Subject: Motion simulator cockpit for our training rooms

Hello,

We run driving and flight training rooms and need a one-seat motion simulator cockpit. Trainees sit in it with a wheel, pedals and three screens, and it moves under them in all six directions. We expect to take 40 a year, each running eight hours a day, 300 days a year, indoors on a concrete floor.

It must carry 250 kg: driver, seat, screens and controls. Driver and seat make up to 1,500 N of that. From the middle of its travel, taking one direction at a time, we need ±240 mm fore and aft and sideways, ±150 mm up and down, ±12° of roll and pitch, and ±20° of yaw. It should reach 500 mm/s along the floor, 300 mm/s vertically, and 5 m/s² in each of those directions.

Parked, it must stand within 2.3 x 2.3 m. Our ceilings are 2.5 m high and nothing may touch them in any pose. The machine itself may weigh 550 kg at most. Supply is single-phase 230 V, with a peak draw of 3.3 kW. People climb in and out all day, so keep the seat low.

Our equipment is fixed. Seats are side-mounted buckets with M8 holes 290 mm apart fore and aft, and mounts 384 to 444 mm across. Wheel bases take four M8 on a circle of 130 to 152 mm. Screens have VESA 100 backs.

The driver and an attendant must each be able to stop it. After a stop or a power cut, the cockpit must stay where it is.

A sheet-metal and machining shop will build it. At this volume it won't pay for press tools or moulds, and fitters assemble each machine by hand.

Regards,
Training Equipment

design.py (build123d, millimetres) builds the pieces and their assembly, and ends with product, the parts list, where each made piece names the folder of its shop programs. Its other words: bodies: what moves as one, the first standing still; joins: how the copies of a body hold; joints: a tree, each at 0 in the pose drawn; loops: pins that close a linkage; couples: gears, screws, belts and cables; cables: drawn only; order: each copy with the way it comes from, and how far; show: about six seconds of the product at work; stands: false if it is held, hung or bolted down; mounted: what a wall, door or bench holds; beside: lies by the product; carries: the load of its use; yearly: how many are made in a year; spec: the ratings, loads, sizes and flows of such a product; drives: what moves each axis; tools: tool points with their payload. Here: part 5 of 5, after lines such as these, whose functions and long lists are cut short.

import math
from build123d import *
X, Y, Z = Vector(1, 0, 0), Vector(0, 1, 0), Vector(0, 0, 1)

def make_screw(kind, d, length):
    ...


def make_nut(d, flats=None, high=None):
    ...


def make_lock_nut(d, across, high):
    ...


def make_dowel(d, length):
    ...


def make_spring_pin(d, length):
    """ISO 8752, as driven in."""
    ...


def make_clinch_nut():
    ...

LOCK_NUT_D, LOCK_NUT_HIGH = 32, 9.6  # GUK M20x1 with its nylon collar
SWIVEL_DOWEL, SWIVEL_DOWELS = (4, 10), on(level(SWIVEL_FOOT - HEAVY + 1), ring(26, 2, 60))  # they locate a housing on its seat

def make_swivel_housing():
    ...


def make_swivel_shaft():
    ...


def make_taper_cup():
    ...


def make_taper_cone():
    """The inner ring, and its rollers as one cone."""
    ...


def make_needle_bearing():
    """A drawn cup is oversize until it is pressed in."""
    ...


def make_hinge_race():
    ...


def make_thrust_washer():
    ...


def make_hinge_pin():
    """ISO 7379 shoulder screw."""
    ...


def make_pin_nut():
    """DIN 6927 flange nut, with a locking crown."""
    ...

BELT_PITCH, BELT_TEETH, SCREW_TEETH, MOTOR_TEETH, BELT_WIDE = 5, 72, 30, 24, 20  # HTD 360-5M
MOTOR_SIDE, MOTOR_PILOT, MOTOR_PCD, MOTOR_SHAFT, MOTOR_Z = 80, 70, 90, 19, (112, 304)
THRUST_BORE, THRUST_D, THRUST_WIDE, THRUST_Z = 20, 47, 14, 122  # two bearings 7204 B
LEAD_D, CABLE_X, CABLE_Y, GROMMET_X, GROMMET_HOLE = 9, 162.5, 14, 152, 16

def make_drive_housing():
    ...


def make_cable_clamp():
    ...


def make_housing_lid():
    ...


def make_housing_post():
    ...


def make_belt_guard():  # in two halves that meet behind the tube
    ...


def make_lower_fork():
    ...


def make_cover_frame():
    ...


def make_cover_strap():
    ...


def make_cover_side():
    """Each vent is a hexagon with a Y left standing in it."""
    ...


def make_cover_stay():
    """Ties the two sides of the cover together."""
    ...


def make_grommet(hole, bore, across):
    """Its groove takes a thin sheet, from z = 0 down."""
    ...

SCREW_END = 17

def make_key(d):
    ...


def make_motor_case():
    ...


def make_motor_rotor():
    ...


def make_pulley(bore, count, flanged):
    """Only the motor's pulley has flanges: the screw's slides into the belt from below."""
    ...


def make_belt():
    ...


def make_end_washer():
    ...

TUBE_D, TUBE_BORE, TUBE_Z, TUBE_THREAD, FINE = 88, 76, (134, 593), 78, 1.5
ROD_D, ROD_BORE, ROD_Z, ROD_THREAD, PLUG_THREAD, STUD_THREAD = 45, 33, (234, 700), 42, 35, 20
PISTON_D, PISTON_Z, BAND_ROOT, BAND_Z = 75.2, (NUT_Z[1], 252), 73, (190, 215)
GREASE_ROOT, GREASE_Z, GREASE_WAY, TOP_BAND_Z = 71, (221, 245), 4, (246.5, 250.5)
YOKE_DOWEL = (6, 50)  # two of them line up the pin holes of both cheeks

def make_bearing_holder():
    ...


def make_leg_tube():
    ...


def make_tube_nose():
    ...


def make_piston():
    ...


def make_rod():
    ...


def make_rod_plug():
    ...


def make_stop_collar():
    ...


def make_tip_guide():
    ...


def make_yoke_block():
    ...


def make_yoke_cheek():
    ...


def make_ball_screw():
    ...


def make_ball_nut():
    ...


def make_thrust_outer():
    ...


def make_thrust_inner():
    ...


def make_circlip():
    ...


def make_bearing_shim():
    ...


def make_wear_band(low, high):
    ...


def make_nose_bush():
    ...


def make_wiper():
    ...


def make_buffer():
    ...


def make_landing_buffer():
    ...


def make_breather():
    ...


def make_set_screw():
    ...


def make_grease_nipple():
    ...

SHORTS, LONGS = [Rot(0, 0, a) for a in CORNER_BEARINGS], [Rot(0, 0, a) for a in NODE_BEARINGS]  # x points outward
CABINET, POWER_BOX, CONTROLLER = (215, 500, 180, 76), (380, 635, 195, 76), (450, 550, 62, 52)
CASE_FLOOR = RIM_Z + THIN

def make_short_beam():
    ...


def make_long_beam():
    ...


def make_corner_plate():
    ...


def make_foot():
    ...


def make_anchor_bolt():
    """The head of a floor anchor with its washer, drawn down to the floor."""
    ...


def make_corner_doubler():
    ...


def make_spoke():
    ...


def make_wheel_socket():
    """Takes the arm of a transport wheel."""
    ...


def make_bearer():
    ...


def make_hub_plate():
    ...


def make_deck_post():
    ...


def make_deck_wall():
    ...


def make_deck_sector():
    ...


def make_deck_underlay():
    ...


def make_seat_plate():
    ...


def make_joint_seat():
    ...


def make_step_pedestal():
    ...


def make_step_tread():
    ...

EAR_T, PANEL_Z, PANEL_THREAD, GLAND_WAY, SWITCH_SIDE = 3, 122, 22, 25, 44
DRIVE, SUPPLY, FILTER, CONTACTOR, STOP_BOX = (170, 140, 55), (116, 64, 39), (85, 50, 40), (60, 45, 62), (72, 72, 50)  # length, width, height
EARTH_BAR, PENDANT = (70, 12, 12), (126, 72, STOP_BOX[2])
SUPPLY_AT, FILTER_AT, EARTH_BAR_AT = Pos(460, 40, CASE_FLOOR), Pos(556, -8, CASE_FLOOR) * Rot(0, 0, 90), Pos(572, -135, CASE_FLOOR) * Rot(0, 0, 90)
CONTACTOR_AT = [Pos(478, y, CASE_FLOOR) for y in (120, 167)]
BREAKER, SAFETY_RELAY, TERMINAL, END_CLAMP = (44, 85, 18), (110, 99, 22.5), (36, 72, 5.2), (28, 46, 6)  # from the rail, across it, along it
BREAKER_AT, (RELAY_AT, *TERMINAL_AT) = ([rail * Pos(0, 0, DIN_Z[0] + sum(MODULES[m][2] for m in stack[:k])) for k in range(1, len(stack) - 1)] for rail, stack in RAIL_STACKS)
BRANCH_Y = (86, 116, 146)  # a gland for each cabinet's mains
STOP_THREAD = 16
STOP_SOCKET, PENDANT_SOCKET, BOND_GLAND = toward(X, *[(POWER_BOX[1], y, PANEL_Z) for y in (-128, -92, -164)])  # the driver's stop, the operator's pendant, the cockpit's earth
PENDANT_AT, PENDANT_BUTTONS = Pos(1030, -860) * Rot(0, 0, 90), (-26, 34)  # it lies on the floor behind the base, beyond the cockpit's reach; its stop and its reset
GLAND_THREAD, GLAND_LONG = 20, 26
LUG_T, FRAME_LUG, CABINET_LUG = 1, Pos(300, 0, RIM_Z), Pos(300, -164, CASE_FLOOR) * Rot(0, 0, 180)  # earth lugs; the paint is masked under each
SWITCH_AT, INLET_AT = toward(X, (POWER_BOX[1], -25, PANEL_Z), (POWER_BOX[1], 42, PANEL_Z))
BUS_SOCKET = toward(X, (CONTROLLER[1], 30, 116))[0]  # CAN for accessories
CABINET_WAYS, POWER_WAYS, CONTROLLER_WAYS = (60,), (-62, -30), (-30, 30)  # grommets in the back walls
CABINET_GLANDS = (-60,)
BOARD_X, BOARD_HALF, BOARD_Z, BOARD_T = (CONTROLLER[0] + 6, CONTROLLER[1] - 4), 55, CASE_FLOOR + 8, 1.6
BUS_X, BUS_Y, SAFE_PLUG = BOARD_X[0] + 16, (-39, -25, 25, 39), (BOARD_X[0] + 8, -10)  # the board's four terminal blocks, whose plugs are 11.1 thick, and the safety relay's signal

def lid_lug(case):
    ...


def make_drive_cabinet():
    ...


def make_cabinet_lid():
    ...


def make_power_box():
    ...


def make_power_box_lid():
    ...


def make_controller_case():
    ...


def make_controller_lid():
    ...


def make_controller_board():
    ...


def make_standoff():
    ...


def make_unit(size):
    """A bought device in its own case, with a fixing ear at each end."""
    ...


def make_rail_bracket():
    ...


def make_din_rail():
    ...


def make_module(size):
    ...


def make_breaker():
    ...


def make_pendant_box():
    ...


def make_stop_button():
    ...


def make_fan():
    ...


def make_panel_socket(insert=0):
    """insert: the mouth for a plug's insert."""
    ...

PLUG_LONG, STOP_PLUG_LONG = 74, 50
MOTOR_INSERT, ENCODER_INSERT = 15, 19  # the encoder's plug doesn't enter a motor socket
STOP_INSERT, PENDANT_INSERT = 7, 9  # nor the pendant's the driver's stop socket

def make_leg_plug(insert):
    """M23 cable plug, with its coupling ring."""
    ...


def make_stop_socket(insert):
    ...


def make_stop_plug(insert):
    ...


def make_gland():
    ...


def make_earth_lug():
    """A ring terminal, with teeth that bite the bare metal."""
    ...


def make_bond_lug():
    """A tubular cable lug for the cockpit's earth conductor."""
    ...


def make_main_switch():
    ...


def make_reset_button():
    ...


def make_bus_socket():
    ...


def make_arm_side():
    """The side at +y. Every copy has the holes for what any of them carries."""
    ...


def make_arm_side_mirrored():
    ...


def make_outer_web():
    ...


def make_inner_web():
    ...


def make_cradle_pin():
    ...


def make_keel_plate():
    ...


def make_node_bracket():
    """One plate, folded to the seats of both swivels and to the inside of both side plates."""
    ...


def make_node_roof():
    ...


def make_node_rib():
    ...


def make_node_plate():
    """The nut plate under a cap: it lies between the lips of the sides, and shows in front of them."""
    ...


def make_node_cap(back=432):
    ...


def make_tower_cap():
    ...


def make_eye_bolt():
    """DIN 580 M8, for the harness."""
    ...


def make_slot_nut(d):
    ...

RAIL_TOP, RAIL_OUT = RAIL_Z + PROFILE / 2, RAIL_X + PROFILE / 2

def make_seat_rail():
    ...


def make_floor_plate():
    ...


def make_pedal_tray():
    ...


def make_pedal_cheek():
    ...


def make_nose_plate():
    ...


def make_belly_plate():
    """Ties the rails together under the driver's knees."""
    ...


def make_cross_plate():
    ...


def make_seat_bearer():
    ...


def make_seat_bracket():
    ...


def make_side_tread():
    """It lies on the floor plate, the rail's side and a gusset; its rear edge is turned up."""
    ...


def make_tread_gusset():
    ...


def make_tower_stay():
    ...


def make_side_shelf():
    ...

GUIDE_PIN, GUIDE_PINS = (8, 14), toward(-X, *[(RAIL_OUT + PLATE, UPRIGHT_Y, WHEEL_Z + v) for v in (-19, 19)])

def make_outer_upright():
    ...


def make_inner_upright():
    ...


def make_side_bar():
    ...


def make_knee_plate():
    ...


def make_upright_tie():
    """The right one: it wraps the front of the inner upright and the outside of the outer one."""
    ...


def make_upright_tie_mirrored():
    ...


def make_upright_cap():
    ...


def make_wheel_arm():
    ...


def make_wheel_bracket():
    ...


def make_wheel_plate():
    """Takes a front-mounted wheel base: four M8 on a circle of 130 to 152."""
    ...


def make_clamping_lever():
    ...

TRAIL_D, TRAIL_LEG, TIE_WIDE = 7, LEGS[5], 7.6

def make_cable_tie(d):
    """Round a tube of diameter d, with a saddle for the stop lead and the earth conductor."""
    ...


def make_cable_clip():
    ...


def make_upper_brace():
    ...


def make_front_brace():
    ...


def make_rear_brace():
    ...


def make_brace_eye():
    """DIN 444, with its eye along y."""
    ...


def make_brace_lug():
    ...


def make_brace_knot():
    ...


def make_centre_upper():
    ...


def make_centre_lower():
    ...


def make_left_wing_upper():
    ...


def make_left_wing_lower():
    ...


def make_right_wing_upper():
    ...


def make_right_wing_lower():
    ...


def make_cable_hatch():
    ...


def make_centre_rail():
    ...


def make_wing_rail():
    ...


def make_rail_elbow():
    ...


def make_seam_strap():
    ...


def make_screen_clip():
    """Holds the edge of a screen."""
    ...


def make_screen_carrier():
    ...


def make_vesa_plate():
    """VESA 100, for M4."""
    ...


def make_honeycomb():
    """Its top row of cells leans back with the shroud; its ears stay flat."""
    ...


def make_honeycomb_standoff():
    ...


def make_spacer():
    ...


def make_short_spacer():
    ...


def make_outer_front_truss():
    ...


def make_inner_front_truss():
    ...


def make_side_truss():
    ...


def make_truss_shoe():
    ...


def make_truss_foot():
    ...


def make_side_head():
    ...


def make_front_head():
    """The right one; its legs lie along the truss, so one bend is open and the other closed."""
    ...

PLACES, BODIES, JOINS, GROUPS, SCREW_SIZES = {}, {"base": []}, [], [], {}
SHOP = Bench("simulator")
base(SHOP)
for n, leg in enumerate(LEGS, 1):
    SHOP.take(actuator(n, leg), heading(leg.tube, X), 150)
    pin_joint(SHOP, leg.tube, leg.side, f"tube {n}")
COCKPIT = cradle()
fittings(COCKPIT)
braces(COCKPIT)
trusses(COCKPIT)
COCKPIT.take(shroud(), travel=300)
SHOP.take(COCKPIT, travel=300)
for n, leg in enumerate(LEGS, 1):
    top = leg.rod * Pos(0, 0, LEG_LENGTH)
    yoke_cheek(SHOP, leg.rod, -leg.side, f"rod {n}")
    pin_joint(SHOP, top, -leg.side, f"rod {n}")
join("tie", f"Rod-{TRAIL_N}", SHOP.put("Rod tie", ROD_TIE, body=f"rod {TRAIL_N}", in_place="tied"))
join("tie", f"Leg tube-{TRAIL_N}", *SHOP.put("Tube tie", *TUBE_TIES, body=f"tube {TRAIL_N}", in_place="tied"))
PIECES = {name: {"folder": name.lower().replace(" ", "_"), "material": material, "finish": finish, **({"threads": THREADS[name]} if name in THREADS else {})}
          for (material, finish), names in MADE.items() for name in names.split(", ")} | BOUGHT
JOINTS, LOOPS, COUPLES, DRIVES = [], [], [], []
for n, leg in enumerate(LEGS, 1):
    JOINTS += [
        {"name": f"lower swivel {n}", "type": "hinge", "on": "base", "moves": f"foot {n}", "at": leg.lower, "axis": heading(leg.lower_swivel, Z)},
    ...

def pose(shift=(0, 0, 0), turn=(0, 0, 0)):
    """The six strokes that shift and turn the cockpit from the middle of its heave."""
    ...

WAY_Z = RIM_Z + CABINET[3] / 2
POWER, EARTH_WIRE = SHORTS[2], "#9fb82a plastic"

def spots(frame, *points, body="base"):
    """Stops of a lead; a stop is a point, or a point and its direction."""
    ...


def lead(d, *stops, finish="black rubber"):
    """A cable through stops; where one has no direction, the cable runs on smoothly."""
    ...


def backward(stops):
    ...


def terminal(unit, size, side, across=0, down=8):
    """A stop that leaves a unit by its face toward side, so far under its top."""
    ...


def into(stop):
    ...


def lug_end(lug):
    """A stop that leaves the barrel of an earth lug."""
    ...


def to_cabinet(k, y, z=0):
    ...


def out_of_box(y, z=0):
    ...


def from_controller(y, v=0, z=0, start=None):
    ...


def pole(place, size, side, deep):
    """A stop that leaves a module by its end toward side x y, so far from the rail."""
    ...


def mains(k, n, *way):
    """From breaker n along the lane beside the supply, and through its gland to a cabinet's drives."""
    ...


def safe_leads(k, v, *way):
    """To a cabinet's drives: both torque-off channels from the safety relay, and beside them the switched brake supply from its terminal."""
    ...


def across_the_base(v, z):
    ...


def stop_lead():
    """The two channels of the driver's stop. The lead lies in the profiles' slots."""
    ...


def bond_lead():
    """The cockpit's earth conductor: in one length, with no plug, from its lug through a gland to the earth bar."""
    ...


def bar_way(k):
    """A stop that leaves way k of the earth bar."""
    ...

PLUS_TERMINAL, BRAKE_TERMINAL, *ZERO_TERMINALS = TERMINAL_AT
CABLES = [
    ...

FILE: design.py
    *[lead(3, *spots(frame, lug_end(CABINET_LUG), (250, -140, 98), end), finish=EARTH_WIRE) for frame in LONGS for end in [((CABINET[0] + 8, CABINET_GLANDS[0], WAY_Z), -X)]],
    *[lead(3, *spots(frame, lug_end(CABINET_LUG), ((262, -166, 118), Z), (290, -160, 148), into(lug_end(lid_lug(CABINET)))), finish=EARTH_WIRE) for frame in LONGS],
    # mains in the power box
    *[lead(4, *spots(POWER, ((POWER_BOX[1] - 14, INLET_AT.position.Y, PANEL_Z + z), -X), ((607, 26, PANEL_Z + z), -Y), ((607, SWITCH_AT.position.Y + SWITCH_SIDE / 2, PANEL_Z + z), -Y))) for z in (-4, 4)],
    *[lead(4, *spots(POWER, ((607, SWITCH_AT.position.Y - SWITCH_SIDE / 2, z), -Y), ((586, -70, z), -X), into(terminal(FILTER_AT, FILTER, -X, 8, CASE_FLOOR + FILTER[2] - z)))) for z in (108, 116)],

    *[lead(4, *spots(POWER, terminal(FILTER_AT, FILTER, X, v + 16, 10), ((538 - v, 50, 128), (0, 0.3, 1)), ((536 - v, 76, 151), Y), into(terminal(CONTACTOR_AT[0], CONTACTOR, X, v - 4)))) for v in (-4, 4)],
    *[lead(4, *spots(POWER, terminal(CONTACTOR_AT[0], CONTACTOR, -X, v), ((420 - v / 2, 143, 146), Y), into(terminal(CONTACTOR_AT[1], CONTACTOR, -X, -v)))) for v in (0, 12)],
    *[lead(5, *spots(POWER, terminal(CONTACTOR_AT[1], CONTACTOR, X, v), ((578, 186, breaker.position.Z + BREAKER[2] / 2), X), into(pole(breaker, BREAKER, 1, 24)))) for breaker, v in zip(BREAKER_AT, (0, 7, 14))],
    lead(6, *spots(POWER, ((545, 24, CASE_FLOOR + FILTER[2]), Z), ((526, 24, 143), -X), ((507, 24, CASE_FLOOR + SUPPLY[2]), -Z))),
    # earth in the power box
    lead(4, *spots(POWER, ((POWER_BOX[1] - 14, INLET_AT.position.Y - 6, PANEL_Z), -X), (596, 22, 142), ((588, -40, 146), -Y), (576, -92, 130), into(bar_way(8))), finish=EARTH_WIRE),
    lead(3, *spots(POWER, bar_way(1), (556, -150, 132), ((496, -144, 144), -X), into(lug_end(lid_lug(POWER_BOX)))), finish=EARTH_WIRE),
    lead(3, *spots(POWER, bar_way(2), (556, -130, 132), (510, -56, 132), ((440, -36, 114), -X), *out_of_box(POWER_WAYS[1], -6), (340, -22, 98), into(lug_end(FRAME_LUG))), finish=EARTH_WIRE),
    *[lead(3, *spots(POWER, bar_way(3 + k), ((550, -104 + 4 * k, 146), (-0.7, 1, 0.1)), ((470, -10 + 4 * k, 152), (-0.6, 1, 0)), ((416, y - 24, 150), (-0.2, 1, -0.2)), ((POWER_BOX[0] + 8, y, WAY_Z + 5), -X)), finish=EARTH_WIRE) for k, y in enumerate(BRANCH_Y)],
    bond_lead(),
    # 24 V in the power box, and the brakes' feed through both contactors
    *[lead(3, *spots(POWER, ((x, 16, CASE_FLOOR + SUPPLY[2]), Z), ((x + 4, -8, 142), -Y), into(pole(block, TERMINAL, 1, x - 420)))) for x, block in ((424, PLUS_TERMINAL), (446, ZERO_TERMINALS[0]))],
    lead(4, *spots(POWER, pole(PLUS_TERMINAL, TERMINAL, -1, 20), ((448, -170, 121), -Y), ((470, -184, 116), X), into(pole(RELAY_AT, SAFETY_RELAY, -1, 70)))),
    lead(3, *spots(POWER, pole(PLUS_TERMINAL, TERMINAL, 1, 30), (470, -40, 136), (520, 60, 152), (530, 112, 148), into(terminal(CONTACTOR_AT[0], CONTACTOR, X, 14)))),
    lead(3, *spots(POWER, terminal(CONTACTOR_AT[0], CONTACTOR, -X, -14), ((434, 143, 138), Y), into(terminal(CONTACTOR_AT[1], CONTACTOR, -X, 14)))),
    lead(3, *spots(POWER, terminal(CONTACTOR_AT[1], CONTACTOR, X, -14), ((526, 136, 152), -Y), (506, 60, 154), (460, -40, 140), into(pole(BRAKE_TERMINAL, TERMINAL, 1, 32)))),
    # the stop circuit
    stop_lead(),
    lead(TRAIL_D, *spots(POWER * PENDANT_SOCKET, ((0, 0, STOP_PLUG_LONG), Z)), *spots(POWER, ((790, -92, 100), (1, 0, -0.5)), ((900, -150, TRAIL_D / 2), (1, -1, 0)), ((1020, -600, TRAIL_D / 2), -Y),
                                                                                    into(terminal(PENDANT_AT, PENDANT, X, down=30)))),
    *[lead(4, *spots(POWER, terminal(RELAY_AT * Pos(SAFETY_RELAY[0] / 2, 0), SAFETY_RELAY, X, socket.position.Y - RELAY_AT.position.Y), ((POWER_BOX[1] - 10, socket.position.Y, PANEL_Z), X)))
      for socket in (STOP_SOCKET, PENDANT_SOCKET)],
    *[lead(5, *spots(POWER, pole(RELAY_AT, SAFETY_RELAY, 1, x - RELAY_AT.position.X), (x, -30, 130), (x - 20, 40, 146), ((x - 34, y - 24, 153), Y), ((x - 34, y, CASE_FLOOR + CONTACTOR[2]), (0, 1, -1))))
      for x, y in ((512, 120), (522, 167))],
    *safe_leads(1, -6, (290, -76, 112), (200, -80, 114)),
    *safe_leads(0, 6, (290, -54, 106), (120, -50, 100), (-90, -36, 108)),
    *safe_leads(2, 0, (290, -62, 122), (110, -44, 114), (20, 40, 114)),
    lead(4, *spots(POWER, pole(RELAY_AT, SAFETY_RELAY, 1, 44), ((440, -34, 122), -X), *across_the_base(0, 6)), *backward(from_controller(-30, 0, -6, [((*SAFE_PLUG, BOARD_Z + BOARD_T), Z), (480, -12, 110), (484, -26, 104)]))),
    # mains, 24 V and CAN between the cases
    mains(2, 2, ((275, 76, WAY_Z), (-1, -0.4, 0)), ((185, 66, WAY_Z), -X), (140, 92, WAY_Z)),
    mains(0, 1, ((285, 62, WAY_Z), (-1, -0.4, 0)), ((130, 46, WAY_Z + 12), -X)),
    mains(1, 0, ((295, 46, WAY_Z), (-1, -0.5, 0)), ((130, 28, WAY_Z + 12), -X), (30, -40, WAY_Z + 12)),
    lead(4, *spots(SHORTS[0] * BUS_SOCKET, ((0, 0, -16), -Z)), *spots(SHORTS[0], (500, 32, 120), ((BUS_X + 10, BUS_Y[2], BOARD_Z + BOARD_T), -Z))),
    lead(6, *from_controller(-30, -5), *to_cabinet(2, CABINET_WAYS[0], -4)),
    lead(6, *from_controller(30, 5), *spots(SHORTS[0], ((170, 60, 104), -X)), *to_cabinet(0, CABINET_WAYS[0], -4)),
    lead(6, *from_controller(30, -5), *spots(SHORTS[0], ((130, 32, 92), -X), (-60, 50, 92)), *to_cabinet(1, CABINET_WAYS[0], -4)),
    lead(6, *spots(POWER, pole(PLUS_TERMINAL, TERMINAL, 1, 12), ((416, -28, WAY_Z), -X), *across_the_base(4, 0)), *backward(from_controller(-30, 5))),
]


def copies(name, shape):
    return [place * shape for place in PLACES[name]]


if __name__ == "__main__":
    assembly = Compound(children=[
        *copies("Short beam", make_short_beam()),  # Short beam
        *copies("Long beam", make_long_beam()),  # Long beam
        *copies("Corner doubler", make_corner_doubler()),  # Corner doubler
        *copies("Foot", make_foot()),  # Foot
        *copies("Corner plate", make_corner_plate()),  # Corner plate
        *copies("Hub plate", make_hub_plate()),  # Hub plate
        *copies("Spoke", make_spoke()),  # Spoke
        *copies("Wheel socket", make_wheel_socket()),  # Wheel socket
        *copies("Bearer", make_bearer()),  # Bearer
        *copies("Deck wall", make_deck_wall()),  # Deck wall
        *copies("Deck post", make_deck_post()),  # Deck post
        *copies("Anchor bolt", make_anchor_bolt()),  # Anchor bolt
        *copies("Seat plate", make_seat_plate()),  # Seat plate
        *copies("Joint seat", make_joint_seat()),  # Joint seat
        *copies("Swivel housing", make_swivel_housing()),  # Swivel housing
        *copies("Taper bearing cup", make_taper_cup()),  # Taper bearing cup
        *copies("Taper bearing cone", make_taper_cone()),  # Taper bearing cone
        *copies("Swivel shaft", make_swivel_shaft()),  # Swivel shaft
        *copies("Needle bearing", make_needle_bearing()),  # Needle bearing
        *copies("Thrust washer", make_thrust_washer()),  # Thrust washer
        *copies("Hinge race", make_hinge_race()),  # Hinge race
        *copies("Swivel dowel", make_dowel(*SWIVEL_DOWEL)),  # Swivel dowel
        *copies("Drive cabinet", make_drive_cabinet()),  # Drive cabinet
        *copies("Case grommet", make_grommet(GLAND_WAY, 19, 29)),  # Case grommet
        *copies("Fan", make_fan()),  # Fan
        *copies("Servo drive", make_unit(DRIVE)),  # Servo drive
        *copies("Leg socket", make_panel_socket(MOTOR_INSERT)),  # Leg socket
        *copies("Panel nut M22", make_nut(PANEL_THREAD, 26, 4)),  # Panel nut M22
        *copies("Leg plug", make_leg_plug(MOTOR_INSERT)),  # Leg plug
        *copies("Encoder socket", make_panel_socket(ENCODER_INSERT)),  # Encoder socket
        *copies("Encoder plug", make_leg_plug(ENCODER_INSERT)),  # Encoder plug
        *copies("Gland", make_gland()),  # Gland
        *copies("Gland nut", make_nut(GLAND_THREAD, 24, 4)),  # Gland nut
        *copies("Earth lug", make_earth_lug()),  # Earth lug
        *copies("Cabinet lid", make_cabinet_lid()),  # Cabinet lid
        *copies("Power box", make_power_box()),  # Power box
        *copies("Main switch", make_main_switch()),  # Main switch
        *copies("Mains inlet", make_panel_socket()),  # Mains inlet
        *copies("Power supply", make_unit(SUPPLY)),  # Power supply
        *copies("Mains filter", make_unit(FILTER)),  # Mains filter
        *copies("Contactor", make_unit(CONTACTOR)),  # Contactor
        *copies("Rail bracket", make_rail_bracket()),  # Rail bracket
        *copies("DIN rail", make_din_rail()),  # DIN rail
        *copies("End clamp", make_module(END_CLAMP)),  # End clamp
        *copies("Terminal block", make_module(TERMINAL)),  # Terminal block
        *copies("Breaker", make_breaker()),  # Breaker
        *copies("Safety relay", make_module(SAFETY_RELAY)),  # Safety relay
        *copies("Earth bar", make_unit(EARTH_BAR)),  # Earth bar
        *copies("Stop socket", make_stop_socket(STOP_INSERT)),  # Stop socket
        *copies("Pendant socket", make_stop_socket(PENDANT_INSERT)),  # Pendant socket
        *copies("Panel nut M16", make_nut(STOP_THREAD, 19, 3)),  # Panel nut M16
        *copies("Stop plug", make_stop_plug(STOP_INSERT)),  # Stop plug
        *copies("Pendant plug", make_stop_plug(PENDANT_INSERT)),  # Pendant plug
        *copies("Pendant box", make_pendant_box()),  # Pendant box
        *copies("Pendant stop", make_stop_button()),  # Pendant stop
        *copies("Bus socket", make_bus_socket()),  # Bus socket
        *copies("Bond lug", make_bond_lug()),  # Bond lug
        *copies("Power box lid", make_power_box_lid()),  # Power box lid
        *copies("Controller case", make_controller_case()),  # Controller case
        *copies("Board standoff", make_standoff()),  # Board standoff
        *copies("Controller board", make_controller_board()),  # Controller board
        *copies("Reset button", make_reset_button()),  # Reset button
        *copies("Panel nut M12", make_nut(12, 15, 2.5)),  # Panel nut M12
        *copies("Controller lid", make_controller_lid()),  # Controller lid
        *copies("Stop box", make_unit(STOP_BOX)),  # Stop box
        *copies("Stop button", make_stop_button()),  # Stop button
        *copies("Cable clip", make_cable_clip()),  # Cable clip
        *copies("Rod tie", make_cable_tie(ROD_D)),  # Rod tie
        *copies("Tube tie", make_cable_tie(TUBE_D)),  # Tube tie
        *copies("Deck underlay", make_deck_underlay()),  # Deck underlay
        *copies("Deck sector", make_deck_sector()),  # Deck sector
        *copies("Step pedestal", make_step_pedestal()),  # Step pedestal
        *copies("Step tread", make_step_tread()),  # Step tread
        *copies("Ball screw", make_ball_screw()),  # Ball screw
        *copies("Ball nut", make_ball_nut()),  # Ball nut
        *copies("Piston", make_piston()),  # Piston
        *copies("Wear band", make_wear_band(*BAND_Z)),  # Wear band
        *copies("Top band", make_wear_band(*TOP_BAND_Z)),  # Top band
        *copies("Tip guide", make_tip_guide()),  # Tip guide
        *copies("Circlip", make_circlip()),  # Circlip
        *copies("Rod", make_rod()),  # Rod
        *copies("Bearing holder", make_bearing_holder()),  # Bearing holder
        *copies("Thrust bearing outer", make_thrust_outer()),  # Thrust bearing outer
        *copies("Thrust bearing inner", make_thrust_inner()),  # Thrust bearing inner
        *copies("Lock nut M20", make_lock_nut(THRUST_BORE, LOCK_NUT_D, LOCK_NUT_HIGH)),  # Lock nut M20
        *copies("Leg tube", make_leg_tube()),  # Leg tube
        *copies("Tube nose", make_tube_nose()),  # Tube nose
        *copies("Nose bush", make_nose_bush()),  # Nose bush
        *copies("Wiper", make_wiper()),  # Wiper
        *copies("Buffer", make_buffer()),  # Buffer
        *copies("Landing buffer", make_landing_buffer()),  # Landing buffer
        *copies("Breather", make_breather()),  # Breather
        *copies("Bearing shim", make_bearing_shim()),  # Bearing shim
        *copies("Grease nipple", make_grease_nipple()),  # Grease nipple
        *copies("Stop collar", make_stop_collar()),  # Stop collar
        *copies("Set screw M6x6", make_set_screw()),  # Set screw M6x6
        *copies("Rod plug", make_rod_plug()),  # Rod plug
        *copies("Yoke block", make_yoke_block()),  # Yoke block
        *copies("Yoke cheek", make_yoke_cheek()),  # Yoke cheek
        *copies("Yoke dowel", make_dowel(*YOKE_DOWEL)),  # Yoke dowel
        *copies("Screw key", make_key(SCREW_END)),  # Screw key
        *copies("Drive housing", make_drive_housing()),  # Drive housing
        *copies("Motor case", make_motor_case()),  # Motor case
        *copies("Motor rotor", make_motor_rotor()),  # Motor rotor
        *copies("Motor key", make_key(MOTOR_SHAFT)),  # Motor key
        *copies("Screw pulley", make_pulley(SCREW_END, SCREW_TEETH, False)),  # Screw pulley
        *copies("End washer", make_end_washer()),  # End washer
        *copies("Motor pulley", make_pulley(MOTOR_SHAFT, MOTOR_TEETH, True)),  # Motor pulley
        *copies("Belt", make_belt()),  # Belt
        *copies("Housing post", make_housing_post()),  # Housing post
        *copies("Housing lid", make_housing_lid()),  # Housing lid
        *copies("Nut M8", make_nut(8)),  # Nut M8
        *copies("Belt guard", make_belt_guard()),  # Belt guard
        *copies("Lower fork", make_lower_fork()),  # Lower fork
        *copies("Cable clamp", make_cable_clamp()),  # Cable clamp
        *copies("Cover frame", make_cover_frame()),  # Cover frame
        *copies("Cover side", make_cover_side()),  # Cover side
        *copies("Cover stay", make_cover_stay()),  # Cover stay
        *copies("Cover strap", make_cover_strap()),  # Cover strap
        *copies("Grommet", make_grommet(GROMMET_HOLE, LEAD_D, 20)),  # Grommet
        *copies("Hinge pin", make_hinge_pin()),  # Hinge pin
        *copies("Pin nut", make_pin_nut()),  # Pin nut
        *copies("Keel plate", make_keel_plate()),  # Keel plate
        *copies("Node bracket", make_node_bracket()),  # Node bracket
        *copies("Node rib", make_node_rib()),  # Node rib
        *copies("Node roof", make_node_roof()),  # Node roof
        *copies("Arm side", make_arm_side()),  # Arm side
        *copies("Arm side mirrored", make_arm_side_mirrored()),  # Arm side mirrored
        *copies("Knee plate", make_knee_plate()),  # Knee plate
        *copies("Outer upright", make_outer_upright()),  # Outer upright
        *copies("Slot nut", make_slot_nut(8)),  # Slot nut
        *copies("Slot nut M4", make_slot_nut(4)),  # Slot nut M4
        *copies("Clinch nut", make_clinch_nut()),  # Clinch nut
        *copies("Cradle pin", make_cradle_pin()),  # Cradle pin
        *copies("Truss shoe", make_truss_shoe()),  # Truss shoe
        *copies("Floor plate", make_floor_plate()),  # Floor plate
        *copies("Outer web", make_outer_web()),  # Outer web
        *copies("Inner web", make_inner_web()),  # Inner web
        *copies("Node plate", make_node_plate()),  # Node plate
        *copies("Node cap", make_node_cap()),  # Node cap
        *copies("Tower cap", make_tower_cap()),  # Tower cap
        *copies("Eye bolt", make_eye_bolt()),  # Eye bolt
        *copies("Seat rail", make_seat_rail()),  # Seat rail
        *copies("Belly plate", make_belly_plate()),  # Belly plate
        *copies("Inner upright", make_inner_upright()),  # Inner upright
        *copies("Upright tie", make_upright_tie()),  # Upright tie
        *copies("Upright cap", make_upright_cap()),  # Upright cap
        *copies("Wheel arm", make_wheel_arm()),  # Wheel arm
        *copies("Wheel bracket", make_wheel_bracket()),  # Wheel bracket
        *copies("Clamping lever", make_clamping_lever()),  # Clamping lever
        *copies("Guide pin", make_spring_pin(*GUIDE_PIN)),  # Guide pin
        *copies("Pedal cheek", make_pedal_cheek()),  # Pedal cheek
        *copies("Seat bracket", make_seat_bracket()),  # Seat bracket
        *copies("Tower stay", make_tower_stay()),  # Tower stay
        *copies("Upright tie mirrored", make_upright_tie_mirrored()),  # Upright tie mirrored
        *copies("Wheel plate", make_wheel_plate()),  # Wheel plate
        *copies("Side bar", make_side_bar()),  # Side bar
        *copies("Pedal tray", make_pedal_tray()),  # Pedal tray
        *copies("Cross plate", make_cross_plate()),  # Cross plate
        *copies("Nose plate", make_nose_plate()),  # Nose plate
        *copies("Side tread", make_side_tread()),  # Side tread
        *copies("Tread gusset", make_tread_gusset()),  # Tread gusset
        *copies("Seat bearer", make_seat_bearer()),  # Seat bearer
        *copies("Side shelf", make_side_shelf()),  # Side shelf
        *copies("Brace lug", make_brace_lug()),  # Brace lug
        *copies("Upper brace", make_upper_brace()),  # Upper brace
        *copies("Brace eye", make_brace_eye()),  # Brace eye
        *copies("Front brace", make_front_brace()),  # Front brace
        *copies("Rear brace", make_rear_brace()),  # Rear brace
        *copies("Brace knot", make_brace_knot()),  # Brace knot
        *copies("Inner front truss", make_inner_front_truss()),  # Inner front truss
        *copies("Spacer", make_spacer()),  # Spacer
        *copies("Outer front truss", make_outer_front_truss()),  # Outer front truss
        *copies("Nut M6", make_nut(6)),  # Nut M6
        *copies("Short spacer", make_short_spacer()),  # Short spacer
        *copies("Side truss", make_side_truss()),  # Side truss
        *copies("Truss foot", make_truss_foot()),  # Truss foot
        *copies("Centre rail", make_centre_rail()),  # Centre rail
        *copies("Centre upper", make_centre_upper()),  # Centre upper
        *copies("Centre lower", make_centre_lower()),  # Centre lower
        *copies("Front head", make_front_head()),  # Front head
        *copies("Screen carrier", make_screen_carrier()),  # Screen carrier
        *copies("VESA plate", make_vesa_plate()),  # VESA plate
        *copies("Screen clip", make_screen_clip()),  # Screen clip
        *copies("Cable hatch", make_cable_hatch()),  # Cable hatch
        *copies("Wing rail", make_wing_rail()),  # Wing rail
        *copies("Left wing upper", make_left_wing_upper()),  # Left wing upper
        *copies("Left wing lower", make_left_wing_lower()),  # Left wing lower
        *copies("Side head", make_side_head()),  # Side head
        *copies("Right wing upper", make_right_wing_upper()),  # Right wing upper
        *copies("Right wing lower", make_right_wing_lower()),  # Right wing lower
        *copies("Rail elbow", make_rail_elbow()),  # Rail elbow
        *copies("Seam strap", make_seam_strap()),  # Seam strap
        *copies("Honeycomb standoff", make_honeycomb_standoff()),  # Honeycomb standoff
        *copies("Honeycomb", make_honeycomb()),  # Honeycomb
        *copies("Button screw M4x6", make_screw("Button", 4, 6)),  # Button screw M4x6
        *copies("Button screw M4x10", make_screw("Button", 4, 10)),  # Button screw M4x10
        *copies("Button screw M5x8", make_screw("Button", 5, 8)),  # Button screw M5x8
        *copies("Button screw M5x16", make_screw("Button", 5, 16)),  # Button screw M5x16
        *copies("Button screw M5x20", make_screw("Button", 5, 20)),  # Button screw M5x20
        *copies("Button screw M6x8", make_screw("Button", 6, 8)),  # Button screw M6x8
        *copies("Button screw M6x10", make_screw("Button", 6, 10)),  # Button screw M6x10
        *copies("Button screw M6x40", make_screw("Button", 6, 40)),  # Button screw M6x40
        *copies("Button screw M8x10", make_screw("Button", 8, 10)),  # Button screw M8x10
        *copies("Button screw M8x14", make_screw("Button", 8, 14)),  # Button screw M8x14
        *copies("Button screw M8x16", make_screw("Button", 8, 16)),  # Button screw M8x16
        *copies("Button screw M8x18", make_screw("Button", 8, 18)),  # Button screw M8x18
        *copies("Button screw M8x20", make_screw("Button", 8, 20)),  # Button screw M8x20
        *copies("Cap screw M3x6", make_screw("Cap", 3, 6)),  # Cap screw M3x6
        *copies("Cap screw M4x5", make_screw("Cap", 4, 5)),  # Cap screw M4x5
        *copies("Cap screw M4x14", make_screw("Cap", 4, 14)),  # Cap screw M4x14
        *copies("Cap screw M4x20", make_screw("Cap", 4, 20)),  # Cap screw M4x20
        *copies("Cap screw M5x8", make_screw("Cap", 5, 8)),  # Cap screw M5x8
        *copies("Cap screw M5x50", make_screw("Cap", 5, 50)),  # Cap screw M5x50
        *copies("Cap screw M6x10", make_screw("Cap", 6, 10)),  # Cap screw M6x10
        *copies("Cap screw M6x16", make_screw("Cap", 6, 16)),  # Cap screw M6x16
        *copies("Cap screw M6x20", make_screw("Cap", 6, 20)),  # Cap screw M6x20
        *copies("Cap screw M6x25", make_screw("Cap", 6, 25)),  # Cap screw M6x25
        *copies("Cap screw M6x35", make_screw("Cap", 6, 35)),  # Cap screw M6x35
        *copies("Cap screw M6x75", make_screw("Cap", 6, 75)),  # Cap screw M6x75
        *copies("Cap screw M6x80", make_screw("Cap", 6, 80)),  # Cap screw M6x80
        *copies("Cap screw M8x10", make_screw("Cap", 8, 10)),  # Cap screw M8x10
        *copies("Cap screw M8x12", make_screw("Cap", 8, 12)),  # Cap screw M8x12
        *copies("Cap screw M8x16", make_screw("Cap", 8, 16)),  # Cap screw M8x16
        *copies("Cap screw M8x20", make_screw("Cap", 8, 20)),  # Cap screw M8x20
        *copies("Cap screw M8x25", make_screw("Cap", 8, 25)),  # Cap screw M8x25
        *copies("Cap screw M8x50", make_screw("Cap", 8, 50)),  # Cap screw M8x50
        *copies("Cap screw M8x90", make_screw("Cap", 8, 90)),  # Cap screw M8x90
        *copies("Cap screw M10x20", make_screw("Cap", 10, 20)),  # Cap screw M10x20
    ])

product = {
    "name": "Hexapod motion simulator cockpit",
    "yearly": 40,
    "pieces": PIECES,
    "bodies": BODIES,
    "joins": JOINS,
    "joints": JOINTS,
    "loops": LOOPS,
    "couples": COUPLES,
    "drives": DRIVES,
    "tools": [{"on": "Floor plate-1", "at": [0, 0, RAIL_TOP + 250], "payload_kg": 250}],
    "cables": CABLES,
    "order": GROUPS + SHOP.steps,
    "stands": False,
    "mounted": [f"{piece}-{k + 1}" for piece in ("Foot", "Anchor bolt") for k in range(len(PLACES[piece]))],
    "beside": ["Pendant box-1", "Pendant stop-1", "Reset button-1"],
    "carries": [{"on": ["Seat bracket-1", "Seat bracket-2"], "newtons": 1500}, {"on": ["Side tread-1"], "newtons": 1000}],
    "show": [
        {"move": pose(), "seconds": 0.8},
        {"move": pose((0, -120, 0), (8, 0, 0)), "seconds": 0.8},
        {"move": pose((0, 120, 0), (-8, 0, 0)), "seconds": 1},
        {"move": pose((100, 0, 0), (0, 9, 0)), "seconds": 0.8},
        {"move": pose((-100, 0, 0), (0, -9, 0)), "seconds": 1},
        {"move": pose(turn=(0, 0, 20)), "seconds": 0.8},
        {"move": pose((0, 0, 165)), "seconds": 0.8},
        {"move": pose((0, 0, -172)), "seconds": 1}],
    "spec": {"grams": 475000, "volts": 230, "watts": 3300, "size": [2013, None, 1712]},
}
